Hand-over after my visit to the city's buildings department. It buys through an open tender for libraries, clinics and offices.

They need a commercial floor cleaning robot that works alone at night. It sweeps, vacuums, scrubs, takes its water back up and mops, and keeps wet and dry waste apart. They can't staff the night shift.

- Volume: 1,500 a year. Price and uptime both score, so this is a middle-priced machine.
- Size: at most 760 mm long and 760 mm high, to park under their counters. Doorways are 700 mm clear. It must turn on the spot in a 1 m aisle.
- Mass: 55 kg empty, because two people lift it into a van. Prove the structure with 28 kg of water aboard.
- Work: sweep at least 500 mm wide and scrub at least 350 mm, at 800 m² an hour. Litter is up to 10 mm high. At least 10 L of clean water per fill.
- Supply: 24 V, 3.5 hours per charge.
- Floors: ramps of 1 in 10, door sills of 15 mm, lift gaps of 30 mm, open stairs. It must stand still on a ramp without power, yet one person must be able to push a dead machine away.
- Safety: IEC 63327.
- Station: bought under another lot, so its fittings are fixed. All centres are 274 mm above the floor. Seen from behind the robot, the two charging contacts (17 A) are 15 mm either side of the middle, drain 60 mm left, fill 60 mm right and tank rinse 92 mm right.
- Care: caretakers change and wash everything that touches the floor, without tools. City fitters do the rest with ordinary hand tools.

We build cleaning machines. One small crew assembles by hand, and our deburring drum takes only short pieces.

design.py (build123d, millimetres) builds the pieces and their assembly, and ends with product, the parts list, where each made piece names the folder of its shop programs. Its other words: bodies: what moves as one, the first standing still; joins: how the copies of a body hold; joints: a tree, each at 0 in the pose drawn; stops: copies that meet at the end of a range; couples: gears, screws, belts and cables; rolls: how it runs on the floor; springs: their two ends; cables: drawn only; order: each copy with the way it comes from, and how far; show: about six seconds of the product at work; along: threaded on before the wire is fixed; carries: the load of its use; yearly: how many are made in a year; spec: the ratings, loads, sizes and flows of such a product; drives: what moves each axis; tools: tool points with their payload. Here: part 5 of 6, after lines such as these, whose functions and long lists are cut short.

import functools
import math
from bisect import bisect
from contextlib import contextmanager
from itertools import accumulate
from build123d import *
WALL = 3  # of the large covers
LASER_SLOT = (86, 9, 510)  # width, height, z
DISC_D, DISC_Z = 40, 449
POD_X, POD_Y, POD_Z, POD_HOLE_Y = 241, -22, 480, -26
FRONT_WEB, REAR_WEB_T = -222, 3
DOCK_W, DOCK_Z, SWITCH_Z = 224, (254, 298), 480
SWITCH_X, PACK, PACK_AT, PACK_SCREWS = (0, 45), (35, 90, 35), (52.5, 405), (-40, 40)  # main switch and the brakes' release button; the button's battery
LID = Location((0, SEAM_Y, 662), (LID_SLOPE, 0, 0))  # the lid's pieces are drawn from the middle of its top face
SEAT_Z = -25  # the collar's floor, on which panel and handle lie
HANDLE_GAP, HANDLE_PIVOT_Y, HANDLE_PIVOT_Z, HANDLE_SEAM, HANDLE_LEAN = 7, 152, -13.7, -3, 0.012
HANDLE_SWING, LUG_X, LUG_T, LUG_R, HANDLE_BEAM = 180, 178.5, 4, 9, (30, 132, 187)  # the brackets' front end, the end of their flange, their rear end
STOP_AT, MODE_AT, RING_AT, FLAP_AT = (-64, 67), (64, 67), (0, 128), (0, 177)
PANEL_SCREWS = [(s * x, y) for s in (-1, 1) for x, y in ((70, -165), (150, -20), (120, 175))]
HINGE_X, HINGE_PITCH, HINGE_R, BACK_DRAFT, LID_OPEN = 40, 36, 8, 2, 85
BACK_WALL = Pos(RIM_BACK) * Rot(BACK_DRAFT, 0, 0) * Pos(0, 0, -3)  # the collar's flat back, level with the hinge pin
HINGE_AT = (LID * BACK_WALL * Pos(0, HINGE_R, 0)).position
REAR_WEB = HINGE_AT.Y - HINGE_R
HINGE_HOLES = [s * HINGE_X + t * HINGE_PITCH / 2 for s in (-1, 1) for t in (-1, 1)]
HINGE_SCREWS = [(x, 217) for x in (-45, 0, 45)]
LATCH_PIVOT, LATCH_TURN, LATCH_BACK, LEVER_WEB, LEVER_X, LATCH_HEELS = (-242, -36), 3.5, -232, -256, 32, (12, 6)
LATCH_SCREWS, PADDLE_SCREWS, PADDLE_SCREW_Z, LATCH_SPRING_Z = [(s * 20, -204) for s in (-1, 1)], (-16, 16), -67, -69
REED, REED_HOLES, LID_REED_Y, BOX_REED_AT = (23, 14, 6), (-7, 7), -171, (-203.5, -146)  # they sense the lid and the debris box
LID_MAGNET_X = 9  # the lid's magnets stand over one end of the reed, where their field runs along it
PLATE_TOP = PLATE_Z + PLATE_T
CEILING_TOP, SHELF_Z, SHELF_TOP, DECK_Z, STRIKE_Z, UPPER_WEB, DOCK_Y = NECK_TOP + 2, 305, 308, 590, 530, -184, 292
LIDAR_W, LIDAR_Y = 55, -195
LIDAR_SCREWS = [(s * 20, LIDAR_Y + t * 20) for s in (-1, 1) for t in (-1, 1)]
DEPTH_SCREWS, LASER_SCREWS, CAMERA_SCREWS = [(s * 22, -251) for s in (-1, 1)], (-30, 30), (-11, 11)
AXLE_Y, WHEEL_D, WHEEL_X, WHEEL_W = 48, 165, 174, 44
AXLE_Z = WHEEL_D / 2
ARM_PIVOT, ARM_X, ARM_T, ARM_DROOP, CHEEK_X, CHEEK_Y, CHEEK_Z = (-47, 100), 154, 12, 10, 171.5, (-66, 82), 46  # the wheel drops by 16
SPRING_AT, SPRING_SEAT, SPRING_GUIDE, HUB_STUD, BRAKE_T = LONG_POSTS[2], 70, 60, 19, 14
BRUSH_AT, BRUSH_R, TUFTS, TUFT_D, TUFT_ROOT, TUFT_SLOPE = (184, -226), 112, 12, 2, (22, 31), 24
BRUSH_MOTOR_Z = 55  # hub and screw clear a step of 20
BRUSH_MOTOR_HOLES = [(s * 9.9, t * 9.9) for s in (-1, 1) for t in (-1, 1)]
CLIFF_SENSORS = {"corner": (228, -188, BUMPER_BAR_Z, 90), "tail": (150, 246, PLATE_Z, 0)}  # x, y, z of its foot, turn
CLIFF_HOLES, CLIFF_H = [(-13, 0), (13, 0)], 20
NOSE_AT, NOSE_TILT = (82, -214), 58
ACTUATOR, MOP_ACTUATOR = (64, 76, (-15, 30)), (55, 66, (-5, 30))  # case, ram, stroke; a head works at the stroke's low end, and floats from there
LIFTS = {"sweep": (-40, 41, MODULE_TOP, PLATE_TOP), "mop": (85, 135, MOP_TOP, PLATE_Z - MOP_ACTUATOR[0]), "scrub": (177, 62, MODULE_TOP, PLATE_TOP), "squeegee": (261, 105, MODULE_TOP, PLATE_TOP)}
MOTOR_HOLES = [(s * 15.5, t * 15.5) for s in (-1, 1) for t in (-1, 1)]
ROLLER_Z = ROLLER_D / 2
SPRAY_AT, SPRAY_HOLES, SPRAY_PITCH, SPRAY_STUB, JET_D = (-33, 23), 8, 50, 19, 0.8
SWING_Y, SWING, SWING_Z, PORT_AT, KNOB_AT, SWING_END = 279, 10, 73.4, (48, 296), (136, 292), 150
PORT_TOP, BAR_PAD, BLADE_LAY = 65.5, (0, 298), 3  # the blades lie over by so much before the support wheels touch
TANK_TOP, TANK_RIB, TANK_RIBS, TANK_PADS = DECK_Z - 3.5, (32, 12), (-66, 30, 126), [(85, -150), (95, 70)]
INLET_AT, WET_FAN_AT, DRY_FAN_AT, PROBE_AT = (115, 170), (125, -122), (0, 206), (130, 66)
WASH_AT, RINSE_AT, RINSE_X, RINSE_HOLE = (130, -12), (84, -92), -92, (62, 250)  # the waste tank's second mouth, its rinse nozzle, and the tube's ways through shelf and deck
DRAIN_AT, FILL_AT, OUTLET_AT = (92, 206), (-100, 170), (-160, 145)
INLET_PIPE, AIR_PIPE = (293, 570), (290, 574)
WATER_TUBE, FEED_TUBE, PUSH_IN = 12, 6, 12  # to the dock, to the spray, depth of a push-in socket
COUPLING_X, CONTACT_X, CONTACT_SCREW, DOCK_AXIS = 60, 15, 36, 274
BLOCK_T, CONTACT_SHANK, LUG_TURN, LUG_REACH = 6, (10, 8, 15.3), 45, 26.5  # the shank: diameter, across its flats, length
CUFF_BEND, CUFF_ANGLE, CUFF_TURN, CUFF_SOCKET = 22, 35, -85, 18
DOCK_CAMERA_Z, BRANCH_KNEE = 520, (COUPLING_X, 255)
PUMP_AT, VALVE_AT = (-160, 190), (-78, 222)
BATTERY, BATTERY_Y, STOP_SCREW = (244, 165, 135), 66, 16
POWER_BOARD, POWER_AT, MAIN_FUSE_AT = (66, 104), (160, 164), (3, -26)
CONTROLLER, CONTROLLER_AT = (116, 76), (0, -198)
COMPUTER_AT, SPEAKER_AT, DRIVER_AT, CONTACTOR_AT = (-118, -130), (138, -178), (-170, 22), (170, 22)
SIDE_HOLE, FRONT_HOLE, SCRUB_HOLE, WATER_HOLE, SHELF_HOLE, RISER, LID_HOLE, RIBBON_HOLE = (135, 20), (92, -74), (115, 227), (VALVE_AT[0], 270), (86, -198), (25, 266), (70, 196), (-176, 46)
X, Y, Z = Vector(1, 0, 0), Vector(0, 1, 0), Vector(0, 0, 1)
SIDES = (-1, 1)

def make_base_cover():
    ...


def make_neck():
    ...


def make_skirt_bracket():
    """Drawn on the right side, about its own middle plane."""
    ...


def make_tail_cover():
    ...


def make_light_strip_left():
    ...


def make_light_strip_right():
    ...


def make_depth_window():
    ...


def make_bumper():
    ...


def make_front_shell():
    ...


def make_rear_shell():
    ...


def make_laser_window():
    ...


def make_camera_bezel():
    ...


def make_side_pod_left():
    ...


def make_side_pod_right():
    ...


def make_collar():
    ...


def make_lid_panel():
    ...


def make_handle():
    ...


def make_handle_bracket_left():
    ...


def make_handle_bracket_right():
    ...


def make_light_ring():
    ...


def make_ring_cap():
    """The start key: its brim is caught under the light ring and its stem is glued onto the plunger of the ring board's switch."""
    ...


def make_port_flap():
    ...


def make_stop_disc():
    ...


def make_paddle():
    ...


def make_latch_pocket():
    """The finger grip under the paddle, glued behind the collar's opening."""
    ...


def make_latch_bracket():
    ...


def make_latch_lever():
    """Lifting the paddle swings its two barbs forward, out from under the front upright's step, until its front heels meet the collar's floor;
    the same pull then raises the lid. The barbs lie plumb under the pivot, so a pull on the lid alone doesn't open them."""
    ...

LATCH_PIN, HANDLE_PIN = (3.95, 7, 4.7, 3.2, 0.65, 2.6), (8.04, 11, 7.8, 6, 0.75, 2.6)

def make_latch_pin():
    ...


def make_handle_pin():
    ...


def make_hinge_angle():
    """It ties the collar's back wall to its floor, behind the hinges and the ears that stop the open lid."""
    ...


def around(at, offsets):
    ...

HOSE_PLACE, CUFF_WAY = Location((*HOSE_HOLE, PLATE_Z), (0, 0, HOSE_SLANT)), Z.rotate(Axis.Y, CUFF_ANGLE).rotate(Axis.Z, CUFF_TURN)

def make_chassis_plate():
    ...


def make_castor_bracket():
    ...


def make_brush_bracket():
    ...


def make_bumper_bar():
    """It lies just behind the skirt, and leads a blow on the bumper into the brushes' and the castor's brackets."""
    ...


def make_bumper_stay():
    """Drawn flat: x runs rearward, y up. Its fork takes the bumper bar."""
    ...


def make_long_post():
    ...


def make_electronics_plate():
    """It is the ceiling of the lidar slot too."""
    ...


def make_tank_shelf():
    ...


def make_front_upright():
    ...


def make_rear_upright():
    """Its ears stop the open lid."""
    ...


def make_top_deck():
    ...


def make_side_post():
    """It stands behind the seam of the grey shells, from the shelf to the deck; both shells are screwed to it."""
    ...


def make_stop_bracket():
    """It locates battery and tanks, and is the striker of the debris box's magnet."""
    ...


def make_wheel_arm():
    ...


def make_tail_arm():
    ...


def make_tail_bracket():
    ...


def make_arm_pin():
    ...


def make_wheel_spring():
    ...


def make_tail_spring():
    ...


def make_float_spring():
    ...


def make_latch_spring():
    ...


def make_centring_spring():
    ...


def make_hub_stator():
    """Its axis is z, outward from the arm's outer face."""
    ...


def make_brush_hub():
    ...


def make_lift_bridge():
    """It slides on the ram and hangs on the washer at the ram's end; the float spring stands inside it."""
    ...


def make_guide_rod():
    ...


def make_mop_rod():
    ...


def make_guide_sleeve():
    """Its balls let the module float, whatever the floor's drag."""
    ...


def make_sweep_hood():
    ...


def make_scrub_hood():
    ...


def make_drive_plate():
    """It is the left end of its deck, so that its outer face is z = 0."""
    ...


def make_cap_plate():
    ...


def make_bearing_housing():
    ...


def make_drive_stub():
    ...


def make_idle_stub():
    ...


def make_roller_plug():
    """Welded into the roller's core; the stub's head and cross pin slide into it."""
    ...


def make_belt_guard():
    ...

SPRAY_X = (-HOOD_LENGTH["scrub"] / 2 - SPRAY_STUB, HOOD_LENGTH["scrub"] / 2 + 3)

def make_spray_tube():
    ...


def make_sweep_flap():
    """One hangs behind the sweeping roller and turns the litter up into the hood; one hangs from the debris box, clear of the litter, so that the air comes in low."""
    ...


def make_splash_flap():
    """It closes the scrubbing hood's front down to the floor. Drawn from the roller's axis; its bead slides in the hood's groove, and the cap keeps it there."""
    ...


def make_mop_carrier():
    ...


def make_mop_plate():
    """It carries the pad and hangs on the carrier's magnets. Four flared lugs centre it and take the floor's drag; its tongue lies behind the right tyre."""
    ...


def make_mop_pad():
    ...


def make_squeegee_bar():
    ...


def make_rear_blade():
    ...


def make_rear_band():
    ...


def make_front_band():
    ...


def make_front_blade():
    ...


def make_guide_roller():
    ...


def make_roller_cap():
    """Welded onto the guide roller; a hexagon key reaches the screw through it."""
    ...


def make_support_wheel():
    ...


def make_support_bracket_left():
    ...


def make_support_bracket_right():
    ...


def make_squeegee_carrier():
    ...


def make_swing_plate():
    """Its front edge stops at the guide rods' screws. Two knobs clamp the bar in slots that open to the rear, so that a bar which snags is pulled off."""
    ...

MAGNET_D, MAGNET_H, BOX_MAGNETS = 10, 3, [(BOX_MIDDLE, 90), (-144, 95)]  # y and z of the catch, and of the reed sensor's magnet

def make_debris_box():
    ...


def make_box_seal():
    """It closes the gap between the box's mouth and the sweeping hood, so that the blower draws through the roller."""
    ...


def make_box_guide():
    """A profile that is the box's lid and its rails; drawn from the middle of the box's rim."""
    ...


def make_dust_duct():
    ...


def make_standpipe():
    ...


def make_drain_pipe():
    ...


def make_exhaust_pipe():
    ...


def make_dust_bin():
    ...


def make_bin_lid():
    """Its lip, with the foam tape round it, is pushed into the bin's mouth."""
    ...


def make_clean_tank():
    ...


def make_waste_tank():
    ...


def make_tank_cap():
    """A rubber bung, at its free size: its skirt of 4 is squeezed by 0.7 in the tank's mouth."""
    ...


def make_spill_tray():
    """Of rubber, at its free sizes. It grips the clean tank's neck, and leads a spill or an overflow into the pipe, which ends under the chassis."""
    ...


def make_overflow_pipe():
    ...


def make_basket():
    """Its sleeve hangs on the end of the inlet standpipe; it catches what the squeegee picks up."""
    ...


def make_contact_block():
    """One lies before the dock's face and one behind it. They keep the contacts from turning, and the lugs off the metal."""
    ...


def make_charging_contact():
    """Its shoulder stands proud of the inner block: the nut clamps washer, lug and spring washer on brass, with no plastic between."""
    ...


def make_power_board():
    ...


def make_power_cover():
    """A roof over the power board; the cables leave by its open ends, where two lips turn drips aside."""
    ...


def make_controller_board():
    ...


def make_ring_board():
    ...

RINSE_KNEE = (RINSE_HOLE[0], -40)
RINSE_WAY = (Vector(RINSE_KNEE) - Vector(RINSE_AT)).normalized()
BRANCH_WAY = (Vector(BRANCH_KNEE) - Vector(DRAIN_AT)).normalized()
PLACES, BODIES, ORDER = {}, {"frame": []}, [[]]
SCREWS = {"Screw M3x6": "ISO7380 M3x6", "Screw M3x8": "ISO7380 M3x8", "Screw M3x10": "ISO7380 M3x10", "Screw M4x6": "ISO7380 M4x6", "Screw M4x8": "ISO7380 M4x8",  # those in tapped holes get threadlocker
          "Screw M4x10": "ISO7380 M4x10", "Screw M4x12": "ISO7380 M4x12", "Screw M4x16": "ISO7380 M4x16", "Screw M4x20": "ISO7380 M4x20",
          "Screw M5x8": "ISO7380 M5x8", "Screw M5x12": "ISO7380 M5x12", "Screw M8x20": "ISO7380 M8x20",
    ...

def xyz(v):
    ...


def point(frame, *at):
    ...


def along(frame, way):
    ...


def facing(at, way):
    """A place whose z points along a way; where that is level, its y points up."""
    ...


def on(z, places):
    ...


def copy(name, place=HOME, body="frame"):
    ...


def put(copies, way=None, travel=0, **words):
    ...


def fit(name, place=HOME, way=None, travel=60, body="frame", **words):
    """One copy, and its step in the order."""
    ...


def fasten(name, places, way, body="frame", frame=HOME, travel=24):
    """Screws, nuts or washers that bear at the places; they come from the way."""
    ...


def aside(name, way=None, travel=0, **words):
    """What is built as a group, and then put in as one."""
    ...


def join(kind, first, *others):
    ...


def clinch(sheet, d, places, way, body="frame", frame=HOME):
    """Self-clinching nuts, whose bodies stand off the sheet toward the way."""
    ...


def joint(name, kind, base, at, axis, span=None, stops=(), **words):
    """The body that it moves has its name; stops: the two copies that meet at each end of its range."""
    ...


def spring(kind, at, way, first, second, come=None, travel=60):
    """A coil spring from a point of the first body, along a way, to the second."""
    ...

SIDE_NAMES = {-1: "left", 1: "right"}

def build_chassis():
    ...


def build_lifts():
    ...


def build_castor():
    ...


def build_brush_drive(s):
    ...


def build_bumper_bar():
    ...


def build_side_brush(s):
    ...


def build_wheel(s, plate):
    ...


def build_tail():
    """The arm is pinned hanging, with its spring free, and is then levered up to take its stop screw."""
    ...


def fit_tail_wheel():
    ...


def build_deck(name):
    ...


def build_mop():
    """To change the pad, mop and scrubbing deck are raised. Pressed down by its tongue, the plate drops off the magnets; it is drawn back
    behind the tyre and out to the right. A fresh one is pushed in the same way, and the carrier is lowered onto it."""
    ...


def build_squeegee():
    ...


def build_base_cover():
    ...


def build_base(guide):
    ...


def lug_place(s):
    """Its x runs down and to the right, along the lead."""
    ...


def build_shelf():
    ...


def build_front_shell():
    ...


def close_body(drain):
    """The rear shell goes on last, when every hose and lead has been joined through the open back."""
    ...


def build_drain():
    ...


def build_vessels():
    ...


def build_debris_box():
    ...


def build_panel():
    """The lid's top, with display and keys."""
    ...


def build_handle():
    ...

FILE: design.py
def build_lid(rear):
    up, back, wall = along(LID, Z), along(LID, Y), LID * BACK_WALL
    with aside("lid", path=[[0, -4.5, 0.4], [0, 0, 160]]):  # it is pushed back until its barbs catch; then the hinges go on from behind
        collar = fit("Collar", LID, body="lid")
        with aside("latch", path=[xyz(back * 12), xyz(-up * 120)]):
            bracket = fit("Latch bracket", LID, body="lid")
            seat = LID * facing((LID_MAGNET_X, (LID.inverse() * Pos(0, LID_REED_Y, DECK_Z + 8)).position.Y, SEAT_Z - WALL - 2), -Z)
            magnets = [fit("Magnet", seat * Pos(0, 0, k * MAGNET_H), -up, 60, "lid") for k in range(2)]
            join("glue", bracket, magnets[0])
            join("glue", *magnets)
            with aside("lever", -back, 30):
                lever = fit("Latch lever", LID, body="latch")
                fit("Paddle", LID, -back, 20, "latch")
                fasten("Paddle screw", [(x, LEVER_WEB, PADDLE_SCREW_Z) for x in PADDLE_SCREWS], Y, "latch", LID)
            for s in SIDES:
                pin = LID * facing((s * (LEVER_X + 2.5), *LATCH_PIVOT), -X * s)
                fit("Latch pin", pin, X * s, 20, "lid")
                fit("Latch clip", pin * Location((0, 0, LATCH_PIN[2]), (0, 0, 90 + 90 * s)), -back, 20, "lid")
            spring("latch", point(LID, 0, LATCH_BACK, LATCH_SPRING_Z), -back, "lid", "latch", -up, 20)
        join("glue", collar, fit("Latch pocket", LID, -up, 40, "lid"))
        with aside("hinge angle", -up, 60):
            clinch(fit("Hinge angle", LID, body="lid"), 6, [(x, -WALL - 3, HINGE_PITCH / 2) for x in HINGE_HOLES], -Y, "lid", wall)
        fasten("Screw M4x12", on(SEAT_Z, LATCH_SCREWS + HINGE_SCREWS), Z, "lid", LID)
        fasten("Lock nut M4", on(SEAT_Z - WALL - 2, LATCH_SCREWS) + on(SEAT_Z - WALL - 3, HINGE_SCREWS), -Z, "lid", LID)
        handle = build_handle()
        with aside("panel", up, 50):
            build_panel()
        fasten("Panel screw", on(SEAT_Z - WALL, PANEL_SCREWS), -Z, "lid", LID)
    for s in SIDES:
        leaves = put([copy("Hinge fixed leaf", Pos(HINGE_AT + X * s * HINGE_X)), copy("Hinge moving leaf", wall * Pos(s * HINGE_X, HINGE_R, 0), "lid")], Y, 20)
    fasten("Sunk screw M6x20", [(x, HINGE_R - 1, HINGE_PITCH / 2) for x in HINGE_HOLES], Y, "lid", wall)
    fasten("Sunk screw M6x16", [(x, HINGE_AT.Y - 1, HINGE_AT.Z - HINGE_PITCH / 2) for x in HINGE_HOLES], Y)
    joint("lid", "hinge", "frame", HINGE_AT, -X, [0, LID_OPEN], [[collar, "Front shell-1"], [collar, rear]], holds_by=leaves, after={"latch": LATCH_TURN})
    joint("latch", "hinge", "lid", point(LID, 0, *LATCH_PIVOT), -X, [0, LATCH_TURN], [[lever, bracket], [lever, collar]])
    joint("handle", "hinge", "lid", point(LID, 0, HANDLE_PIVOT_Y, HANDLE_PIVOT_Z), -X, [0, HANDLE_SWING], [[handle, collar]] * 2, holds_by="hand")


def build_robot():
    plate, guide = build_chassis()
    build_tail()
    build_lifts()
    build_castor()
    for s in SIDES:
        build_wheel(s, plate)
    build_squeegee()
    build_deck("sweep")
    build_deck("scrub")
    fit_tail_wheel()
    build_mop()
    for s in SIDES:
        build_brush_drive(s)
    build_bumper_bar()
    for s in SIDES:
        build_side_brush(s)
    build_base(guide)
    rear = build_shelf()
    build_front_shell()
    build_vessels()
    close_body(build_drain())
    build_lid(rear)
    build_base_cover()
    build_debris_box()


build_robot()


# ---------------------------------------------------------------- parts list

PITCHES = {3: 0.5, 4: 0.7, 5: 0.8, 6: 1, 8: 1.25, 12: 1.75}
DARK, GREY, BLACK = "#2b2b2d plastic", "#b9bcc0 plastic", "#151516 plastic"
S235, SHEET_AL, BAR_AL, PROFILE_AL, STAINLESS, STAINLESS_BAR = "mild steel S235", "aluminium 5052-H32", "aluminium 6061-T6", "aluminium 6063-T6", "stainless steel 304", "stainless steel 303"


def male(d, z0, z1, pitch=None):
    return {"male": True, "d": d, "pitch": pitch or PITCHES[d], "from": [0, 0, z0], "to": [0, 0, z1]}


def tapped(d, places, depth, pitch=None):
    return [{"male": False, "d": d, "pitch": pitch or PITCHES[d], "from": xyz(at), "to": xyz(Vector(at) + depth)} for at in places]


def bought(name, finish, grams, *threads, **words):
    return {"bought": name, "finish": finish, "grams": grams, **({"threads": list(threads)} if threads else {}), **words}


MADE = {  # material, finish
    "Base cover": ("PC-ABS", DARK),
    "Neck": ("PC-ABS", DARK),
    "Tail cover": ("PC-ABS", DARK),
    "Light strip left": ("PC", "#9fe0ff plastic"),
    "Light strip right": ("PC", "#9fe0ff plastic"),
    "Depth window": ("PC", "#404046 plastic"),
    "Bumper": ("rubber EPDM", "black rubber"),
    "Front shell": ("ABS", GREY),
    "Rear shell": ("ABS", GREY),
    "Laser window": ("PC", BLACK),
    "Camera bezel": ("ABS", "white plastic"),
    "Side pod left": ("ABS", GREY),
    "Side pod right": ("ABS", GREY),
    "Collar": ("PC-ABS", "#232324 plastic"),
    "Lid panel": ("PC-ABS", "#3c3d40 plastic"),
    "Handle": ("PA6-GF30", "#353638 plastic"),
    "Handle bracket left": (S235, "black paint"),
    "Handle bracket right": (S235, "black paint"),
    "Paddle": ("PC-ABS", "#1c1c1d plastic"),
    "Latch pocket": ("PC-ABS", BLACK),
    "Light ring": ("PC", "#10e0ff plastic"),
    "Ring cap": ("ABS", "#3c3d40 plastic"),
    "Port flap": ("TPU", "#3c3d40 plastic"),
    "Stop disc": ("PC", "#f0c010 plastic"),
    "Latch bracket": (STAINLESS, STAINLESS),
    "Latch lever": (STAINLESS, "black paint"),
    "Latch pin": (STAINLESS_BAR, STAINLESS_BAR),
    "Handle pin": (STAINLESS_BAR, STAINLESS_BAR),
    "Latch spring": (STAINLESS, STAINLESS),
    "Hinge angle": (S235, "zinc steel"),
    "Chassis plate": (S235, "black paint"),
    "Castor bracket": (S235, "black paint"),
    "Brush bracket": (S235, "black paint"),
    "Bumper bar": (S235, "black paint"),
    "Bumper stay": (S235, "black paint"),
    "Long post": (BAR_AL, "aluminium"),
    "Electronics plate": (SHEET_AL, "black paint"),
    "Tank shelf": (SHEET_AL, "aluminium"),
    "Front upright": (S235, "black paint"),
    "Rear upright": (S235, "black paint"),
    "Top deck": (SHEET_AL, "black paint"),
    "Side post": (S235, "black paint"),
    "Stop bracket": (S235, "zinc steel"),
    "Skirt bracket": (S235, "zinc steel"),
    "Wheel arm": (BAR_AL, "aluminium"),
    "Arm pin": (STAINLESS_BAR, STAINLESS_BAR),
    "Wheel spring": ("spring steel", "zinc steel"),
    "Tail arm": (BAR_AL, "aluminium"),
    "Tail bracket": (S235, "black paint"),
    "Tail spring": ("spring steel", "zinc steel"),
    "Brush hub": ("PA6", BLACK),
    "Lift bridge": (S235, "zinc steel"),
    "Float spring": (STAINLESS, STAINLESS),
    "Sweep hood": (PROFILE_AL, "aluminium"),
    "Scrub hood": (PROFILE_AL, "aluminium"),
    "Drive plate": (STAINLESS, STAINLESS),
    "Cap plate": (STAINLESS, STAINLESS),
    "Bearing housing": (BAR_AL, "aluminium"),
    "Drive stub": (STAINLESS_BAR, STAINLESS_BAR),
    "Idle stub": (STAINLESS_BAR, STAINLESS_BAR),
    "Roller plug": ("PP", BLACK),
    "Belt guard": ("ABS", BLACK),
    "Spray tube": (STAINLESS, STAINLESS),
    "Sweep flap": ("rubber NBR", "black rubber"),
    "Splash flap": ("rubber NBR", "black rubber"),
    "Mop carrier": (PROFILE_AL, "aluminium"),
    "Mop plate": ("stainless steel 430", "stainless steel"),
    "Mop pad": ("felt", "#5878a8 felt"),
    "Squeegee bar": ("aluminium A380", "black paint"),
    "Rear blade": ("rubber NR", "#d8454f rubber"),
    "Front blade": ("rubber NR", "#d8454f rubber"),
    "Rear band": (STAINLESS, STAINLESS),
    "Front band": (STAINLESS, STAINLESS),
    "Guide roller": ("PA6", BLACK),
    "Roller cap": ("PA6", "#2b2b2d plastic"),
    "Support wheel": ("acetal (POM)", BLACK),
    "Support bracket left": (STAINLESS, STAINLESS),
    "Support bracket right": (STAINLESS, STAINLESS),
    "Squeegee carrier": (STAINLESS, STAINLESS),
    "Swing plate": (STAINLESS, STAINLESS),
    "Centring spring": (STAINLESS, STAINLESS),
    "Debris box": ("ABS", DARK),
    "Box seal": ("felt", "grey felt"),
    "Box guide": (PROFILE_AL, "aluminium"),
    "Dust duct": ("PVC", BLACK),
    "Standpipe": ("PVC", "grey plastic"),
    "Exhaust pipe": ("PVC", "grey plastic"),
    "Drain pipe": ("PVC", "grey plastic"),
    "Dust bin": ("ABS", DARK),
    "Bin lid": ("ABS", DARK),
    "Clean tank": ("HDPE", "#d8e4ec plastic"),
    "Waste tank": ("HDPE", "#707478 plastic"),
    "Tank cap": ("rubber EPDM", "#2878c8 rubber"),
    "Spill tray": ("rubber EPDM", "black rubber"),
    "Overflow pipe": ("PVC", "grey plastic"),
    "Basket": ("PP", "#2878c8 plastic"),
    "Contact block": ("acetal (POM)", BLACK),
    "Charging contact": ("brass C360", "nickel"),
    "Power cover": ("PC-ABS", BLACK),
    "Power board": ("FR4", "green"),
    "Controller board": ("FR4", "green"),
    "Ring board": ("FR4", "white"),
}
HUB_MOTOR, FLOAT_VALVE = "hub motor 165 mm 24 V 150 W with encoder and spring-applied brake 8 N m with hand release", "float shut-off valve for pipe 32, with foam screen"
LONG_ACTUATOR, SHORT_ACTUATOR = [f"lead screw actuator 24 V 10 W, 200 N, stroke {high - low}, with end switches" for *_, (low, high) in (ACTUATOR, MOP_ACTUATOR)]
BOUGHT = {
    "Hub stator": bought(HUB_MOTOR, "steel", 1500, male(12, -ARM_T, -ARM_T - HUB_STUD)),
    "Hub rotor": bought(HUB_MOTOR, "aluminium", 950),
    "Hub tyre": bought(HUB_MOTOR, "black rubber", 350),
    "Hub brake": bought(HUB_MOTOR, "steel", 450),
    "Hub release": bought(HUB_MOTOR, "#f0c010 plastic", 35),
    "Castor plate": bought("swivel castor 75 x 32 polyurethane, plate 77 x 67, 75 kg", "zinc steel", 170),
    "Castor fork": bought("swivel castor 75 x 32 polyurethane, plate 77 x 67, 75 kg", "zinc steel", 192),
    "Castor wheel": bought("swivel castor 75 x 32 polyurethane, plate 77 x 67, 75 kg", "grey rubber", 105),
    "Tail wheel": bought("double omni wheel 50 x 28, bore 8, 35 kg", "grey rubber", 45),
    "Brush motor": bought("planetary gear motor 36 mm 24 V 20 W, 30:1, with driver", "steel", 300, *tapped(3, on(0, BRUSH_MOTOR_HOLES), Z * 7)),
    "Brush shaft": bought("planetary gear motor 36 mm 24 V 20 W, 30:1, with driver", "steel", 12, *tapped(4, [(0, 0, -22)], Z * 10)),
    "Tuft": bought("nylon bristle tuft 2 x 95", BLACK, 0.3, material="PA6", flexible=True),
    "Actuator case": bought(LONG_ACTUATOR, BLACK, 320, *tapped(3, on(0, MOTOR_HOLES), Z * 7), *tapped(3, on(ACTUATOR[0], MOTOR_HOLES), Z * -7)),
    "Actuator ram": bought(LONG_ACTUATOR, "stainless steel", 62, *tapped(6, [(0, 0, 0)], Z * 14)),
    "Mop actuator case": bought(SHORT_ACTUATOR, BLACK, 290, *tapped(3, on(0, MOTOR_HOLES), Z * 7), *tapped(3, on(MOP_ACTUATOR[0], MOTOR_HOLES), Z * -7)),
    "Mop actuator ram": bought(SHORT_ACTUATOR, "stainless steel", 55, *tapped(6, [(0, 0, 0)], Z * 14)),
    "Guide sleeve": bought("linear ball bushing LMHC10UU, 10 x 19 x 55, centre flange, sealed, stainless", "stainless steel", 80),
    "Guide rod": bought("linear shaft 10 h6 x 128, hardened and ground stainless, one end tapped M5", "stainless steel", 76, *tapped(5, [(0, 0, 0)], Z * 12)),
    "Mop rod": bought("linear shaft 10 h6 x 176, hardened and ground stainless, one end tapped M5", "stainless steel", 105, *tapped(5, [(0, 0, 0)], Z * 12)),
    "Roller motor": bought("brushless motor 42 mm 24 V 65 W with driver", BLACK, 590, *tapped(3, on(0, MOTOR_HOLES), Z * 7)),
    "Roller motor shaft": bought("brushless motor 42 mm 24 V 65 W with driver", "steel", 7),
    "Sweep roller": bought("tufted brush tube 70 x 230", BLACK, 150, material="PP"),
    "Scrub roller": bought("tufted brush tube 70 x 400", "white plastic", 260, material="PP"),
    "Belt": bought("timing belt HTD 231-3M-9", "black rubber", 5, material="rubber"),
    "Big pulley": bought("timing pulley HTD 3M, 48 teeth, bore 10", "aluminium", 55, *tapped(3, [(11, 0, 9)], X * -6)),
    "Small pulley": bought("timing pulley HTD 3M, 12 teeth, bore 5", "aluminium", 6, *tapped(3, [(7.5, 0, 9)], X * -5)),
    "Bearing outer ring": {"bought": "BEARING 6800"},
    "Bearing inner ring": {"bought": "BEARING 6800"},
    "Cross pin": {"bought": "ISO2338 4x24"},
    "Dowel pin": {"bought": "ISO2338 4x16"},
    "Arm bush": bought("flanged plain bush 20 x 23 x 7, flange 30, bronze lined with PTFE", "bronze", 10),
    "Hinge fixed leaf": bought("torque hinge 60 x 60, 5 N m", "black paint", 70),
    "Hinge moving leaf": bought("torque hinge 60 x 60, 5 N m", "black paint", 60),
    "Battery": bought("LiFePO4 battery 24 V 42 Ah with protection board, thermistor and CAN, case and plug IP65", "#30405a plastic", 9000),
    "Computer": bought("navigation computer 24 V 25 W", "aluminium", 620),
    "Wheel driver": bought("dual servo driver 24 V 2 x 15 A, CAN, two brake outputs", "aluminium", 260),
    "Contactor": bought("DC contactor 24 V 50 A", BLACK, 140),
    "Lidar": bought("2D lidar 5 V 2 W", BLACK, 130, *tapped(3, on(0, around((0, -LIDAR_Y), LIDAR_SCREWS)), Z * 6)),
    "Depth camera": bought("depth camera 5 V 3 W, USB", BLACK, 75, *tapped(3, [(x, 0, 0) for x, _ in DEPTH_SCREWS], Z * -6)),
    "Line laser": bought("line laser sensor 5 V 1 W", BLACK, 30, *tapped(3, [(x, 0, 0) for x in LASER_SCREWS], Y * -7)),
    "Front camera": bought("camera module 5 V 1 W, USB", BLACK, 25, *tapped(3, [(x, 0, 0) for x in CAMERA_SCREWS], Y * -7)),
    "Side sensor": bought("infrared distance sensor 5 V", BLACK, 4),
    "Dock camera": bought("wide-angle camera module 5 V 1 W, USB", BLACK, 20, *tapped(3, [(x, 0, 0) for x in CAMERA_SCREWS], Y * -7)),
    "Cliff sensor": bought("time-of-flight cliff sensor 5 V, open collector, low on floor, IP67", BLACK, 8),
    "Nose sensor": bought("time-of-flight cliff sensor 5 V, 600 mm, open collector, low on floor, IP67, angled", BLACK, 8),
    "Reed sensor": bought("reed sensor 23 x 14 x 6, closed by its magnet, IP67", BLACK, 4),
    "Ribbon switch": bought("ribbon switch 6 x 2 with 8.2 kohm end resistor, lead and plug", "black rubber", 12, material="rubber"),
    "Lamp tape left": bought("LED tape 24 V 1.5 W with plug, left", "white plastic", 3),
    "Lamp tape right": bought("LED tape 24 V 1.5 W with plug, right", "white plastic", 3),
    "Display": bought("touch display 7 inch 5 V 3 W", BLACK, 190),
    "Display glass": bought("cover glass 183 x 106 x 1.1", "#38393c plastic", 53, material="glass"),
    "Stop body": bought("emergency stop button 16 mm, 2 NC", "#f0c010 plastic", 14, male(16, 0, -14, 1)),
    "Stop head": bought("emergency stop button 16 mm, 2 NC", "#f01418 plastic", 6),
    "Mode body": bought("lit push button 19 mm 5 V", "#3c3d40 paint", 16, male(19, 0, -14, 1)),
    "Mode lamp": bought("lit push button 19 mm 5 V", "#60e0b0 plastic", 0.4),
    "Mode key": bought("lit push button 19 mm 5 V", "#3c3d40 paint", 2),
    "Tact switch": bought("tactile switch 6 x 6 x 8", BLACK, 0.25),
    "Tact plunger": bought("tactile switch 6 x 6 x 8", BLACK, 0.1),
    "Main switch": bought("latching push switch 19 mm, 24 V 5 A", BLACK, 14, male(19, 0, -14, 1)),
    "Release button": bought("push button 19 mm, 24 V 5 A, closed only while held", "#f0c010 plastic", 14, male(19, 0, -14, 1)),
    "Release battery": bought("lithium battery 24 V 1.5 Ah, 8 cells CR123A, in a case tapped M3", BLACK, 160, *tapped(3, [(0, 0, z) for z in PACK_SCREWS], Y * -7)),
    "Speaker": bought("loudspeaker 40 mm 4 ohm 3 W", BLACK, 14),
    "Blower": bought("brushless suction blower 24 V 150 W with driver, pressure sensor and inlet seal", BLACK, 620),
    "Pump": bought("metering diaphragm pump 24 V 6 W, 50 to 300 mL/min, push-in ports 6", BLACK, 130),
    "Water valve": bought("solenoid valve 24 V 3 W, push-in ports 6", "white plastic", 60),
    "Level probe": bought("level probe 262 mm", "stainless steel", 45),
    "Dock coupling": bought("self-sealing bulkhead coupling M20, push-in 12", "white plastic", 10, male(20, 0, -10, 1.5)),
    "Rinse coupling": bought("self-sealing bulkhead coupling M20, push-in 6", "white plastic", 10, male(20, 0, -10, 1.5)),
    "Rinse nozzle": bought("tank rinse nozzle with check valve, barb 14, push-in 6", "white plastic", 10, material="PP"),
    "Tank elbow": bought("tank elbow, barb 14, push-in 12", "white plastic", 10, material="PP"),
    "Outlet elbow": bought("tank elbow with strainer, barb 14, push-in 6", "white plastic", 9, material="PP"),
    "Drain elbow": bought("drain elbow 25 with push-in branch 12", "grey plastic", 40, material="PVC"),
    "Drain hose": bought("drain hose 25 x 300 with elbow and screw cap", "black rubber", 130, material="rubber EPDM"),
    "Hose clip": bought("worm drive hose clip, 9 wide, for 30", "stainless steel", 14),
    "Hose holder": bought("snap-in hose holder 31", BLACK, 6, material="PA6"),
    "Float cage": bought(FLOAT_VALVE, "white plastic", 35, material="PP"),
    "Float ring": bought(FLOAT_VALVE, "white plastic", 8, material="PP"),
    "Relief valve": bought("vacuum relief valve 3 kPa, in a grommet 20", "black rubber", 4, material="rubber EPDM"),
    "Exhaust silencer": bought("radial foam silencer 60 x 24, for pipe 25", "black rubber", 25, material="rubber EPDM"),
    "Spray elbow": bought("push-in reducing elbow 8 / 6", "white plastic", 4, material="acetal (POM)"),
    "Tube plug": bought("expansion plug 6 mm", "stainless steel", 1.2),
    "Pipe seal": bought("pipe grommet 32 / 40", "black rubber", 7, material="rubber EPDM"),
    "Elbow seal": bought("tank grommet 14 / 20", "black rubber", 2.5, material="rubber EPDM"),
    "Drain seal": bought("tank grommet 25 / 32", "black rubber", 5, material="rubber EPDM"),
    "Float seal": bought("tank grommet 52 / 58", "black rubber", 6, material="rubber EPDM"),
    "Probe seal": bought("tank grommet 8 / 12", "black rubber", 0.8, material="rubber EPDM"),
    "Harness grommet": bought("cable grommet 17 / 20", "black rubber", 0.8, material="rubber EPDM"),
    "Riser grommet": bought("cable grommet 9 / 12", "black rubber", 0.6, material="rubber EPDM"),
    "Overflow grommet": bought("pipe grommet 16 / 20", "black rubber", 1, material="rubber EPDM"),
    "Hose guard": bought("oval rubber edge guard for an opening of 94 x 44 in 4 mm sheet", "black rubber", 6, material="rubber EPDM"),
    "Exhaust elbow": bought("rubber elbow 28 / 25", "black rubber", 30, material="rubber EPDM"),
    "Hose cuff": bought("screw-on rubber hose cuff 32 / 28", "black rubber", 9, material="rubber EPDM"),
    "Hose elbow": bought("screw-on rubber hose cuff 32 / 28, 35 degrees", "black rubber", 30, material="rubber EPDM"),
    "Bin seal": bought("self-adhesive foam tape 9 x 3", "black rubber", 3, material="foam"),
    "Battery pad": bought("self-adhesive foam pad 40 x 120 x 15", "black rubber", 8, material="foam"),
    "Tank pad": bought("self-adhesive foam pad 20 x 20 x 5", "black rubber", 0.2, material="foam"),
    "Neck seal": bought("self-adhesive foam ring 119 x 129 x 5", "black rubber", 1, material="foam"),
    "Lid buffer": bought("rubber buffer 20 x 45, tapped M4", "black rubber", 18, *tapped(4, [(0, 0, 0)], Z * 9), material="rubber"),
    "Dust bag": bought("fleece dust bag 8 L with collar", "white felt", 45, material="fabric"),
    "Dust filter": bought("filter cartridge 42 x 190", "white plastic", 50, material="PP"),
    "Magnet": {"bought": "MAGNET 10x3"},
    "Star knob": bought("star knob DIN 6336 25 mm, M5 x 16", BLACK, 9, male(5, 0, -16)),
    "Thumb screw": bought("thumb screw DIN 464 M4 x 10, with locking patch", "stainless steel", 8, male(4, 0, -10)),
    "Flat thumb screw": bought("flat thumb screw DIN 653 M4 x 12, with locking patch", "stainless steel", 7, male(4, 0, -12)),
    "Shoulder screw 6": bought("shoulder screw 8 x 6, M6, with locking patch", "stainless steel", 10, male(6, 0, -11)),
    "Shoulder screw 12": bought("shoulder screw 8 x 12, M6, with locking patch", "stainless steel", 13, male(6, 0, -11)),
    "Shoulder screw 30": bought("shoulder screw 8 x 30, M6, with locking patch", "stainless steel", 20, male(6, 0, -11)),
    "Upper standoff": bought("hexagon standoff M5 x 90 + 8", "zinc steel", 38, male(5, 0, -8), *tapped(5, [(0, 0, 90)], Z * -12)),
    "Short standoff": bought("hexagon standoff M5 x 50", "zinc steel", 18, *tapped(5, [(0, 0, 0)], Z * 12), *tapped(5, [(0, 0, 50)], Z * -12)),
    "Spring guide": bought("hexagon standoff M6 x 60, 13 across, pointed", "zinc steel", 62, *tapped(6, [(0, 0, 0)], Z * 14)),
    "Board spacer": bought("round spacer M3 x 4, bore 3.2, outside 6, nylon", "white plastic", 0.1, material="PA6"),
    "Thrust washer": bought("ptfe washer M8, 8.4 x 16 x 1.6", "white plastic", 0.5, material="PTFE"),
    "Thin washer": bought("plastic washer M8, 8.4 x 16 x 1, thin, nylon", "white plastic", 0.2, material="PA6"),
    "Ram washer": bought("large washer M6, 6.4 x 18 x 1.6", "stainless steel", 2.8),
    "Contact washer": bought("brass washer M6, 6.4 x 12 x 1.6", "brass", 1.1),
    "Spring washer": bought("spring lock washer M6, DIN 127 B, 6.1 x 11.8 x 1.6", "stainless steel", 0.9),
    "Ring lug": bought("crimp ring terminal M6, yellow, 4-6 mm2", "tin", 1.87, material="copper, tinned"),
    "Lug sleeve": bought("crimp ring terminal M6, yellow, 4-6 mm2", "#f0c010 plastic", 0.19, material="pvc"),
    "Sealing washer": {"bought": "NYLON M4"},
    "Washer M12": {"bought": "ISO7089 M12"},
    "Lock nut M4": {"bought": "ISO10511 M4"},
    "Lock nut M5": {"bought": "ISO7040 M5"},
    "Lock nut M6": {"bought": "ISO7040 M6"},
    "Lock nut M8": {"bought": "ISO7040 M8"},
    "Lock nut M12": {"bought": "ISO7040 M12"},
    "Clinch nut M3": {"bought": "CLINCH M3"},
    "Clinch nut M4": {"bought": "CLINCH M4"},
    "Clinch nut M5": {"bought": "CLINCH M5"},
    "Clinch nut M6": {"bought": "CLINCH M6"},
    "Clinch stud": {"bought": "STUD M4x12"},
    "Clinch standoff": {"bought": "STANDOFF M3x6"},
    "Panel nut M16": bought("thin panel nut M16x1, hexagon 19, 2.5 thick", "nickel", 3, *tapped(16, [(0, 0, 0)], Z * 2.5, 1)),
    "Panel nut M19": bought("thin panel nut M19x1, hexagon 22, 3 thick", "nickel", 3, *tapped(19, [(0, 0, 0)], Z * 3, 1)),
    "Panel nut M20": bought("thin panel nut M20x1.5, hexagon 24, 3 thick", "nickel", 4, *tapped(20, [(0, 0, 0)], Z * 3, 1.5)),
    "Latch clip": {"bought": "DIN6799 3.2"},
    "Handle clip": {"bought": "DIN6799 6"},
    "Stub clip": {"bought": "DIN6799 8"},
    **{name: {"bought": standard} for name, standard in SCREWS.items()},
}

# ---------------------------------------------------------------- cables and hoses

PLUG_H = 9
POWER_PLUGS = {"battery": (19, -34), "contactor": (19, -17), "wheels": (19, 0), "wet blower": (19, 17), "dry blower": (19, 34),  # from the board's middle
               "charger": (-19, -34), "switch": (-24, -17), "monitor": (-7, -11), "controller": (-19, 0), "sweep": (-19, 17), "scrub": (-19, 34)}
CONTROLLER_PLUGS = {name: (12 * (k - 3.5), v) for v, names in (
    (31, ("computer", "pump", "valve", "squeegee lift", "scrub lift", "mop lift", "sweep lift", "power")),
    (-31, ("left brush", "left lamp", "left cliff", "left side", "right side", "right cliff", "right lamp", "right brush")),
    (-22, (None, "left tail", "bumper", "left probe", "right probe", "right tail", "stop", "coil"))) for k, name in enumerate(names) if name}
CONTROLLER_PLUGS.update({"left nose": (-52.5, -8), "right nose": (52.5, -8), "box": (-50, 15), "lid": (-38, 15)})
RING_PLUGS = {"harness": (30, 44), "display": (-22, -30), "mode": (22, -30)}
HOSE_SLACK = [("squeegee swing", (49, 276.5, 119), (0, -38, 92)), ("frame", (55.5, 254.5, 152.5), (28, -69, 66)),
              ("frame", (69, 223, 170.5), (43, -86, 26)), ("frame", (104, 174.5, 220), (39, -25, 89))]  # the suction hose: body, place, way
CABLES = []


def cable(d, *corners, finish="black rubber"):
    """A cable along corners, with bends of 3.4 d; a body's name among them holds those that follow."""
    body, held = "frame", []
    for corner in corners:
        if isinstance(corner, str):
            body = corner
        else:
            held.append((body, Vector(corner)))
    ways = [(b - a).normalized() for (_, a), (_, b) in zip(held, held[1:])]
    through = [[held[0][0], xyz(held[0][1]), xyz(ways[0])]]
    for (body, at), into, out in zip(held[1:], ways, ways[1:]):
        reach = 3.4 * d * math.tan(math.radians(into.get_angle(out)) / 2)
        through += [[body, xyz(at - into * reach), xyz(into)], [body, xyz(at + out * reach), xyz(out)]]
    CABLES.append({"d": d, "finish": finish, "through": through + [[held[-1][0], xyz(held[-1][1]), xyz(ways[-1])]]})


def from_power(name, z):
    return [(*around(POWER_AT, [POWER_PLUGS[name]])[0], up) for up in (PLATE_TOP + 5.6 + PLUG_H, z)]


def from_controller(name, z):
    return [(*around(CONTROLLER_AT, [CONTROLLER_PLUGS[name]])[0], up) for up in (CEILING_TOP + 5.6 + PLUG_H, z)]


def down_front(s, k, z, low):
    """From behind the electronics plate, down through a front hole of the chassis; k: its place in the bundle."""
    x, y = s * (FRONT_HOLE[0] + 5.6 * math.cos(k * math.pi / 3)), FRONT_HOLE[1] + 5.6 * math.sin(k * math.pi / 3)
    return (x, y + 26, z), (x, y + 26, 205), (x, y, 180), (x, y, low)


def drip_loop(k, z):
    """Down into a loop beside the controller, and up through the shelf; k: its place in the bundle."""
    x, y = SHELF_HOLE[0], SHELF_HOLE[1] + 3.2 * (k - 2)
    return (x - 22, y, z), (x - 22, y, 258), (x, y, 258), (x, y, SHELF_TOP + 22 + 4 * k)


def to_hub(s):
    x, y = s * (SIDE_HOLE[0] + 4), SIDE_HOLE[1] + 3
    return (x, y, 205), (x, y, 146), f"{SIDE_NAMES[s]} arm", (s * 105, AXLE_Y, 120), (s * 105, AXLE_Y, AXLE_Z), (s * (ARM_X - HUB_STUD), AXLE_Y, AXLE_Z)


def lay_power():
    pair = lambda name, s, z: [Vector(at) + X * 3.6 * s for at in from_power(name, z)]
    socket = BATTERY[0] / 2 - 8
    for s, colour in ((-1, "black rubber"), (1, "red rubber")):  # single cores of 6 mm2
        x, y = pair("battery", s, 0)[0].X, 126 + 3.6 * s
        cable(5, *pair("battery", s, 195), (x, 88, 195), (x, 88, 261), (x, y, 261), (socket, y, 261), finish=colour)
        cable(5, *pair("contactor", s, 201), (179.5 + 9.5 * s, 104, 201), *[(CONTACTOR_AT[0] + 10 * s, CONTACTOR_AT[1], z) for z in (201, SHELF_Z - 52)], finish="red rubber")
        x, z = pair("charger", s, 0)[0].X, 239 + 3 * s
        lug = lug_place(s)
        end, way = Vector(point(lug, LUG_REACH - 8, 0, 2.8)), along(lug, X)
        cable(5, *pair("charger", s, 211), (x, 234, 211), (128, end.Y - 2, z), end + way * ((z - end.Z) / way.Z), end, finish=colour)
    cable(3, *from_power("monitor", 204), (129, 104, 204), (129, 104, 252), (130, 126, 252), (socket, 126, 252))
    cable(8, *from_power("wheels", 209), (187, 110, 209), (204, 70, 214), (204, -27, 236), (-170, -27, 236), (-170, 30, 236), (-170, 30, SHELF_Z - 28))
    cable(6, (-158, 50, SHELF_Z - 28), (-158, 50, 240), *to_hub(-1))
    cable(6, (-186, 18, SHELF_Z - 28), (-186, 18, 250), (-165, -25, 250), (139, -25, 250), *to_hub(1))
    cable(4, *from_power("sweep", 194), (149, 140, 194), (149, 50, 194), (131, 16, 194), (131, 16, 134), (50, 10, 130), "sweep float", (-90, 10, 103), (-90, -19, 103))
    cable(4, *from_power("scrub", 196), (138, 229, 196), *[(SCRUB_HOLE[0] - 3, SCRUB_HOLE[1] + 2, z) for z in (196, 140)], (70, 218, 132), "scrub float", (0, 215, 77), (-70, 215, 77), (-100, 190, 103), (-136, 190, 103))
    cable(4, *from_power("wet blower", 194), (191, 150, 194), (191, 108, 194), (213, 80, 200), (213, -26, 245), (196, -122, 245), (159, -122, 245))
    cable(4, *from_power("dry blower", 198), (175, 238, 198), (175, 238, 245), (140, 245, 245), (84, DRY_FAN_AT[1], 245), (34, DRY_FAN_AT[1], 245))
    cable(3, *from_power("switch", 202), (131, 170, 202), (131, 232, 202), (131, 232, 251), (RISER[0], RISER[1] - 2.2, 251), (RISER[0], RISER[1] - 2.2, 400), (0, 251, 450), (0, 251, SWITCH_Z), (0, REAR_WEB - 22, SWITCH_Z))
    x, back, turn = SWITCH_X[1], REAR_WEB - 22, REAR_WEB - 33  # from the release button to its battery, and to the main switch's cable, in which two cores lead on
    cable(3, (x + 5, back, SWITCH_Z), (x + 5, turn, SWITCH_Z), (x + 5, turn, PACK_AT[1] + PACK[1] / 2))
    cable(3, (x - 4, back, SWITCH_Z), (x - 4, turn, SWITCH_Z), (4.5, turn, SWITCH_Z), (4.5, back, SWITCH_Z))
    cable(5, *from_power("controller", 201), (149, 130, 201), (149, -14, 203), (120, -27, 208), (68, -28, 208), (60, -70, 256), (64, -130, 256), *from_controller("power", 256)[::-1])


def lay_controller():
    cable(4, *from_controller("computer", 248), (-66, -167, 248))
    cable(3, *from_controller("sweep lift", 243), (26, -100, 243), (8, -44, 243), (8, -44, PLATE_TOP + ACTUATOR[0]))
    cable(3, *from_controller("mop lift", 248), (22, -140, 248), (22, -70, 248), (-131, -20, 222), (-131, 16, 210), (-131, 16, 146), (-95, 10, 146), (0, 10, 146), (0, LIFTS["mop"][0] - 21, 146))
    left = lambda name, x, z: (*from_controller(name, z), (x, -146, z), (x, -62, z), (-128, -28, z))
    cable(3, *left("scrub lift", -21, 258), (-128, 158, 258), (-44, 157, 250), (-42, 177, 200), (-21, 177, 200))
    cable(3, *left("squeegee lift", -25, 262), (-128, 215, 262), (-52, 261, 212), (-21, 261, 212))
    cable(3, *left("valve", -29, 266), (-128, 190, 266), (*VALVE_AT, 250), (*VALVE_AT, PLATE_TOP + 44))
    cable(3, *left("pump", -33, 270), (-128, 150, 270), (*PUMP_AT, 262), (*PUMP_AT, PLATE_TOP + 62))
    for s, side in SIDE_NAMES.items():
        lane = lambda name, z: (*from_controller(name, z), (s * 38, -150, z), (s * 38, -52, z))
        cable(3, *lane(f"{side} brush", 276), *down_front(s, 0, 276, 138), (s * 96, -168, 138), (s * BRUSH_AT[0], -185, 138), (s * BRUSH_AT[0], BRUSH_AT[1], 138), (s * BRUSH_AT[0], BRUSH_AT[1], BRUSH_MOTOR_Z + 68))
        cable(3, *lane(f"{side} lamp", 281), *down_front(s, 1, 281, 143), (s * 92, -260, 143), (s * 90, -289.5, 141))
        (corner_x, corner_y, *_), (tail_x, tail_y, *_) = CLIFF_SENSORS.values()
        cable(3, *lane(f"{side} cliff", 286), *down_front(s, 2, 286, 124), (s * 96, -184, 124), (s * 204, corner_y, 124), (s * 204, corner_y, 43), (s * (corner_x - 8), corner_y, 43))
        cable(3, *from_controller(f"{side} nose", 247), *[(s * NOSE_AT[0], NOSE_AT[1], z) for z in (247, CEILING_TOP + CLIFF_H)])
        x, y = (SCRUB_HOLE[0] + 4, SCRUB_HOLE[1] - 2) if s > 0 else (WATER_HOLE[0], WATER_HOLE[1] + 5)
        back = [(143, -22, 271), (143, 215, 271), (x, y, 235)] if s > 0 else [(-130, -24, 254), (-130, 228, 254), (x, y, 250)]
        cable(3, *from_controller(f"{side} tail", back[0][2]), (s * 38, -150, back[0][2]), (s * 38, -30, back[0][2]), *back, (x, y, 146), *[(-88, 220, 146)] * (s < 0), (s * tail_x, 218, 146), (s * tail_x, tail_y - 8, 146))
        cable(3, *from_controller(f"{side} side", 296), (s * 26, -150, 296), (s * 26, 10 * s - 35, 296), (s * 216, 10 * s - 35, 290), (s * 219, POD_HOLE_Y, 400), (s * 219, POD_HOLE_Y, POD_Z - 4.4))
        probe = (s * PROBE_AT[0], PROBE_AT[1])
        cable(3, *from_controller(f"{side} probe", 297 - 3 * s), *drip_loop(1 + (s < 0), 297 - 3 * s),
              (s * 90, -192, 400), (s * 90, -192, 596), (s * 66, -140, 596), (s * 68, 30, 596), (s * 95, probe[1], 612), (*probe, 612), (*probe, TANK_TOP + 5))
    cable(3, *from_controller("lid", 299), *drip_loop(4, 299), (76, -192, 400), (76, -192, 598), (45, LID_REED_Y, 598), (22, LID_REED_Y, 596), (REED[0] / 2, LID_REED_Y, 596))
    cable(3, *from_controller("box", 291), (-33, -150, 291), (-33, -52, 291), *down_front(-1, 5, 291, 116), (-100, -123, 116),
          *[(-228, BOX_REED_AT[1], z) for z in (124, 102.6)], (BOX_REED_AT[0] - REED[0] / 2, BOX_REED_AT[1], 102.6))
    cable(3, *from_controller("bumper", 291), (33, -150, 291), (33, -52, 291), *down_front(1, 3, 291, 130), (90, -176, 130), (208, -176, 122), (208, *RIBBON_HOLE), (246.5, *RIBBON_HOLE))
    cable(3, *from_controller("coil", 280), (33, -150, 280), (33, -25, 280), (132, -22, 280), (132, CONTACTOR_AT[1], 280), (CONTACTOR_AT[0] - 20, CONTACTOR_AT[1], 280))
    riser = (RISER[0], RISER[1] + 1.6)
    cable(4, *from_controller("stop", 275), (-33, -150, 275), (-33, -34, 275), (-133, -24, 275), (-133, 150, 275), (-128, 236, 256), (*riser, 256), (*riser, 604), (0, 256, 612),
          "lid", *[point(LID, *at) for at in ((-LID_HOLE[0], 224, -60), (-LID_HOLE[0], LID_HOLE[1], -52), (-LID_HOLE[0], LID_HOLE[1], -18), (STOP_AT[0], STOP_AT[1] + 7, -18))])


def lay_computer():
    port = lambda x, z: (x, COMPUTER_AT[1] + 47, z)
    at = lambda *spot: point(LID, *spot)
    plug = lambda name: at(*around(RING_AT, [RING_PLUGS[name]])[0], -15)
    for k, z, end in ((3, 232, [(-84, -170, 148), (0, LIDAR_Y, 146), (0, LIDAR_Y, PLATE_TOP)]), (4, 240, [(-78, -166, 133), (-30, -186, 140), (-30, -215, 146), (-30, -246, 146)])):
        run = down_front(-1, k, z, 148 - 15 * (k - 3))
        cable(3, port(run[0][0], z), *run, *end)
    for k, x, z in ((0, -4, LASER_SLOT[2]), (3, 4, DISC_Z)):
        cable(3, (-90 + 3 * x, -177, 248), (-90 + 3 * x, -196, 248), (-66, -196 + x, 288), *drip_loop(k, 288), (x, -186, 380), (x, -186, z - 40), (0, -200 - x, z - 20), (0, -200 - x, z), (0, FRONT_WEB, z))
    cable(5, port(-120, 243), (-120, -44, 243), (-134, 0, 243), (-134, 228, 243), *[(-RISER[0], RISER[1] + 1.6, z) for z in (243, 616)], (5, 264, 620),
          "lid", at(LID_HOLE[0], 228, -64), at(*LID_HOLE, -58), at(*LID_HOLE, -16), plug("harness"))
    cable(3, port(-126, 249), (-126, -44, 249), (-140, 0, 249), (-140, 222, 249), *[(-RISER[0], RISER[1] - 2.6, z) for z in (249, 460)],
          (0, 252, DOCK_CAMERA_Z - 20), (0, 252, DOCK_CAMERA_Z), (0, REAR_WEB - REAR_WEB_T - 14, DOCK_CAMERA_Z))
    cable(3, "lid", plug("display"), at(-22, 40, -15), at(-22, 5, -12))
    cable(3, "lid", plug("mode"), at(22, 74, -17), at(MODE_AT[0] - 8.5, MODE_AT[1], -19))
    cable(3, (-120, -177, 240), (-120, -215, 240), (-64, -243, 240), (64, -243, 240), (SPEAKER_AT[0], -215, 240), (*SPEAKER_AT, 240), (*SPEAKER_AT, CEILING_TOP + 5.5))

def lay_hoses():
    """Each water tube ends at the bottom of a push-in socket."""
    clear, (x, y), elbow = "#c8d4dc rubber", VALVE_AT, 19 - PUSH_IN
    pump, valve, coupling, spray = PUMP_AT[1] - 28 + PUSH_IN, 24 - PUSH_IN, DOCK_Y - 20 + PUSH_IN, (SPRAY_X[0] - 2.5, LIFTS["scrub"][0] + SPRAY_AT[0])
    knee = Vector(*PORT_AT, PORT_TOP + CUFF_BEND)  # a stretch hose, which hangs free between its two cuffs, with slack for the squeegee's swing and lift
    hang = [("squeegee swing", knee + CUFF_WAY * CUFF_SOCKET, CUFF_WAY), *HOSE_SLACK, ("frame", (*INLET_AT, INLET_PIPE[0] - 12), Z)]
    CABLES.append({"d": 28, "finish": "grey rubber", "through": [[body, xyz(at), xyz(Vector(way).normalized())] for body, at, way in hang]})
    riser, top = (RINSE_X, RINSE_HOLE[1]), TANK_TOP + 18
    cable(FEED_TUBE, (RINSE_X, coupling, DOCK_AXIS), (*riser, DOCK_AXIS), (*riser, 556), (*RINSE_HOLE, 556), (*RINSE_HOLE, top + 10), (*RINSE_KNEE, top), Vector(*RINSE_AT, top) + RINSE_WAY * elbow, finish=clear)
    cable(WATER_TUBE, (-COUPLING_X, coupling, DOCK_AXIS), (-COUPLING_X, 254, DOCK_AXIS), (FILL_AT[0], 207, 290), (FILL_AT[0], FILL_AT[1] + elbow, 290), finish=clear)
    cable(WATER_TUBE, (COUPLING_X, coupling, DOCK_AXIS), (*BRANCH_KNEE, DOCK_AXIS), Vector(*DRAIN_AT, DOCK_AXIS) + BRANCH_WAY * (46 - PUSH_IN), finish=clear)
    cable(FEED_TUBE, (OUTLET_AT[0] - elbow, OUTLET_AT[1], 290), (-210, OUTLET_AT[1], 290), (-168, 134, 181), (-168, pump, 181), finish=clear)
    cable(FEED_TUBE, (-152, pump, 181), (-152, 138, 181), (-150, 140, 232), (-125, 162, 236), (x, y - 46, 230), (x, y - 46, 175), (x, y - valve, 175), finish=clear)
    cable(FEED_TUBE, (x, y + valve, 175), (WATER_HOLE[0], WATER_HOLE[1] - 2, 175), (WATER_HOLE[0], WATER_HOLE[1] - 2, 130), (-125, 215, 132), (-125, 140, 132), "scrub float", (*spray, 110), (*spray, ROLLER_Z + SPRAY_AT[1] + 8), finish=clear)


# Rails, all from the battery (LiFePO4, 24 V, 42 Ah, 60 A peak, by two cores of 6 mm2; its monitor is on CAN; charged to 29.2 V at 17 A
# through a 25 A fuse and an ideal diode, which keeps the dock's contacts dead away from the station):
#   24 V drives, 40 A fuse, through the contactor. From the power board, each with its own driver on CAN and its own fuse: wheel driver
#     (20 A, 2.5 mm2; a 6 mm cable with phases, brake, Hall and encoder lines to each hub motor), two roller motors (7 A peak, 10 A fuse) and two
#     blowers (6.3 A, 10 A fuse; run at half power). From the controller board (7 A fuse): side brushes (2 A fuse each, PWM and tacho),
#     four actuators (1 A each, H bridges), pump, valve and lamp tapes (1 A fuse, low-side switches).
#   Brakes, 24 V 0.4 A each, from the wheel driver: with the contactor open they close. For pushing by hand, the release button feeds them from
#     its own battery while it is held, by two cores in the main switch's and the wheel driver's cables and through diodes at the driver. If that
#     battery is flat, a fitter gives the knob on each hub a quarter turn. The knob's switch, in the hub's cable, bars the drive.
#   24 V logic, 5 A fuse, through the main switch: controller board and computer (2 A with all that it feeds, 3 A fuse).
#   Contactor coil, 0.1 A from the logic rail, through one closed contact of the stop button and two switches on the controller board. The controller
#     works the first; it reads the button's second contact and the drive rail, and closes the contactor again only after the start key. A window
#     comparator holds the second shut while it sees the bumper's end resistor, so a touch, a short or a cut lead drops the contactor. The controller
#     can bridge it for 3 s, to back away.
#   5 V from the controller board, 1 A: side sensors, level probes and six cliff sensors. Each cliff sensor has its own lead and input and pulls it
#     low while it sees floor, so a cut lead reads as a drop; the controller blinks their supply to find a shorted one.
#   Reed sensors, closed while the lid is shut and the debris box is in: with the lid open nothing runs, and without the box the sweeper stands.
#   5 V from the computer, 3 A: lidar, depth camera, line laser, front and dock cameras, loudspeaker; by the lid's harness the ring board,
#     and from there display and mode button.
lay_power()
lay_controller()
lay_computer()
lay_hoses()


def copies(name, piece):
    return [place * piece for place in PLACES[name]]


if __name__ == "__main__":
    assembly = Compound(children=[
        *copies("Base cover", make_base_cover()),  # Base cover
        *copies("Neck", make_neck()),  # Neck
        *copies("Tail cover", make_tail_cover()),  # Tail cover
        *copies("Light strip left", make_light_strip_left()),  # Light strip left
        *copies("Light strip right", make_light_strip_right()),  # Light strip right
        *copies("Depth window", make_depth_window()),  # Depth window
        *copies("Bumper", make_bumper()),  # Bumper
        *copies("Front shell", make_front_shell()),  # Front shell
        *copies("Rear shell", make_rear_shell()),  # Rear shell
        *copies("Laser window", make_laser_window()),  # Laser window
        *copies("Camera bezel", make_camera_bezel()),  # Camera bezel
        *copies("Side pod left", make_side_pod_left()),  # Side pod left
        *copies("Side pod right", make_side_pod_right()),  # Side pod right
        *copies("Collar", make_collar()),  # Collar
        *copies("Lid panel", make_lid_panel()),  # Lid panel
        *copies("Handle", make_handle()),  # Handle
        *copies("Handle bracket left", make_handle_bracket_left()),  # Handle bracket left
        *copies("Handle bracket right", make_handle_bracket_right()),  # Handle bracket right
        *copies("Paddle", make_paddle()),  # Paddle
        *copies("Latch pocket", make_latch_pocket()),  # Latch pocket
        *copies("Light ring", make_light_ring()),  # Light ring
        *copies("Ring cap", make_ring_cap()),  # Ring cap
        *copies("Port flap", make_port_flap()),  # Port flap
        *copies("Stop disc", make_stop_disc()),  # Stop disc
        *copies("Latch bracket", make_latch_bracket()),  # Latch bracket
        *copies("Latch lever", make_latch_lever()),  # Latch lever
        *copies("Latch pin", make_latch_pin()),  # Latch pin
        *copies("Handle pin", make_handle_pin()),  # Handle pin
        *copies("Latch spring", make_latch_spring()),  # Latch spring
        *copies("Hinge angle", make_hinge_angle()),  # Hinge angle
        *copies("Chassis plate", make_chassis_plate()),  # Chassis plate
        *copies("Castor bracket", make_castor_bracket()),  # Castor bracket
        *copies("Brush bracket", make_brush_bracket()),  # Brush bracket
        *copies("Bumper bar", make_bumper_bar()),  # Bumper bar
        *copies("Bumper stay", make_bumper_stay()),  # Bumper stay
        *copies("Long post", make_long_post()),  # Long post
        *copies("Electronics plate", make_electronics_plate()),  # Electronics plate
        *copies("Tank shelf", make_tank_shelf()),  # Tank shelf
        *copies("Front upright", make_front_upright()),  # Front upright
        *copies("Rear upright", make_rear_upright()),  # Rear upright
        *copies("Top deck", make_top_deck()),  # Top deck
        *copies("Side post", make_side_post()),  # Side post
        *copies("Stop bracket", make_stop_bracket()),  # Stop bracket
        *copies("Skirt bracket", make_skirt_bracket()),  # Skirt bracket
        *copies("Wheel arm", make_wheel_arm()),  # Wheel arm
        *copies("Arm pin", make_arm_pin()),  # Arm pin
        *copies("Wheel spring", make_wheel_spring()),  # Wheel spring
        *copies("Tail arm", make_tail_arm()),  # Tail arm
        *copies("Tail bracket", make_tail_bracket()),  # Tail bracket
        *copies("Tail spring", make_tail_spring()),  # Tail spring
        *copies("Brush hub", make_brush_hub()),  # Brush hub
        *copies("Lift bridge", make_lift_bridge()),  # Lift bridge
        *copies("Guide rod", make_guide_rod()),  # Guide rod
        *copies("Mop rod", make_mop_rod()),  # Mop rod
        *copies("Guide sleeve", make_guide_sleeve()),  # Guide sleeve
        *copies("Float spring", make_float_spring()),  # Float spring
        *copies("Sweep hood", make_sweep_hood()),  # Sweep hood
        *copies("Scrub hood", make_scrub_hood()),  # Scrub hood
        *copies("Drive plate", make_drive_plate()),  # Drive plate
        *copies("Cap plate", make_cap_plate()),  # Cap plate
        *copies("Bearing housing", make_bearing_housing()),  # Bearing housing
        *copies("Drive stub", make_drive_stub()),  # Drive stub
        *copies("Idle stub", make_idle_stub()),  # Idle stub
        *copies("Roller plug", make_roller_plug()),  # Roller plug
        *copies("Belt guard", make_belt_guard()),  # Belt guard
        *copies("Spray tube", make_spray_tube()),  # Spray tube
        *copies("Sweep flap", make_sweep_flap()),  # Sweep flap
        *copies("Splash flap", make_splash_flap()),  # Splash flap
        *copies("Mop carrier", make_mop_carrier()),  # Mop carrier
        *copies("Mop plate", make_mop_plate()),  # Mop plate
        *copies("Mop pad", make_mop_pad()),  # Mop pad
        *copies("Squeegee bar", make_squeegee_bar()),  # Squeegee bar
        *copies("Rear blade", make_rear_blade()),  # Rear blade
        *copies("Front blade", make_front_blade()),  # Front blade
        *copies("Rear band", make_rear_band()),  # Rear band
        *copies("Front band", make_front_band()),  # Front band
        *copies("Guide roller", make_guide_roller()),  # Guide roller
        *copies("Roller cap", make_roller_cap()),  # Roller cap
        *copies("Support wheel", make_support_wheel()),  # Support wheel
        *copies("Support bracket left", make_support_bracket_left()),  # Support bracket left
        *copies("Support bracket right", make_support_bracket_right()),  # Support bracket right
        *copies("Squeegee carrier", make_squeegee_carrier()),  # Squeegee carrier
        *copies("Swing plate", make_swing_plate()),  # Swing plate
        *copies("Centring spring", make_centring_spring()),  # Centring spring
        *copies("Debris box", make_debris_box()),  # Debris box
        *copies("Box seal", make_box_seal()),  # Box seal
        *copies("Box guide", make_box_guide()),  # Box guide
        *copies("Dust duct", make_dust_duct()),  # Dust duct
        *copies("Standpipe", make_standpipe()),  # Standpipe
        *copies("Exhaust pipe", make_exhaust_pipe()),  # Exhaust pipe
        *copies("Drain pipe", make_drain_pipe()),  # Drain pipe
        *copies("Dust bin", make_dust_bin()),  # Dust bin
        *copies("Bin lid", make_bin_lid()),  # Bin lid
        *copies("Clean tank", make_clean_tank()),  # Clean tank
        *copies("Waste tank", make_waste_tank()),  # Waste tank
        *copies("Tank cap", make_tank_cap()),  # Tank cap
        *copies("Spill tray", make_spill_tray()),  # Spill tray
        *copies("Overflow pipe", make_overflow_pipe()),  # Overflow pipe
        *copies("Basket", make_basket()),  # Basket
        *copies("Contact block", make_contact_block()),  # Contact block
        *copies("Charging contact", make_charging_contact()),  # Charging contact
        *copies("Power cover", make_power_cover()),  # Power cover
        *copies("Power board", make_power_board()),  # Power board
        *copies("Controller board", make_controller_board()),  # Controller board
        *copies("Ring board", make_ring_board()),  # Ring board
        *copies("Hub stator", make_hub_stator()),  # Hub stator
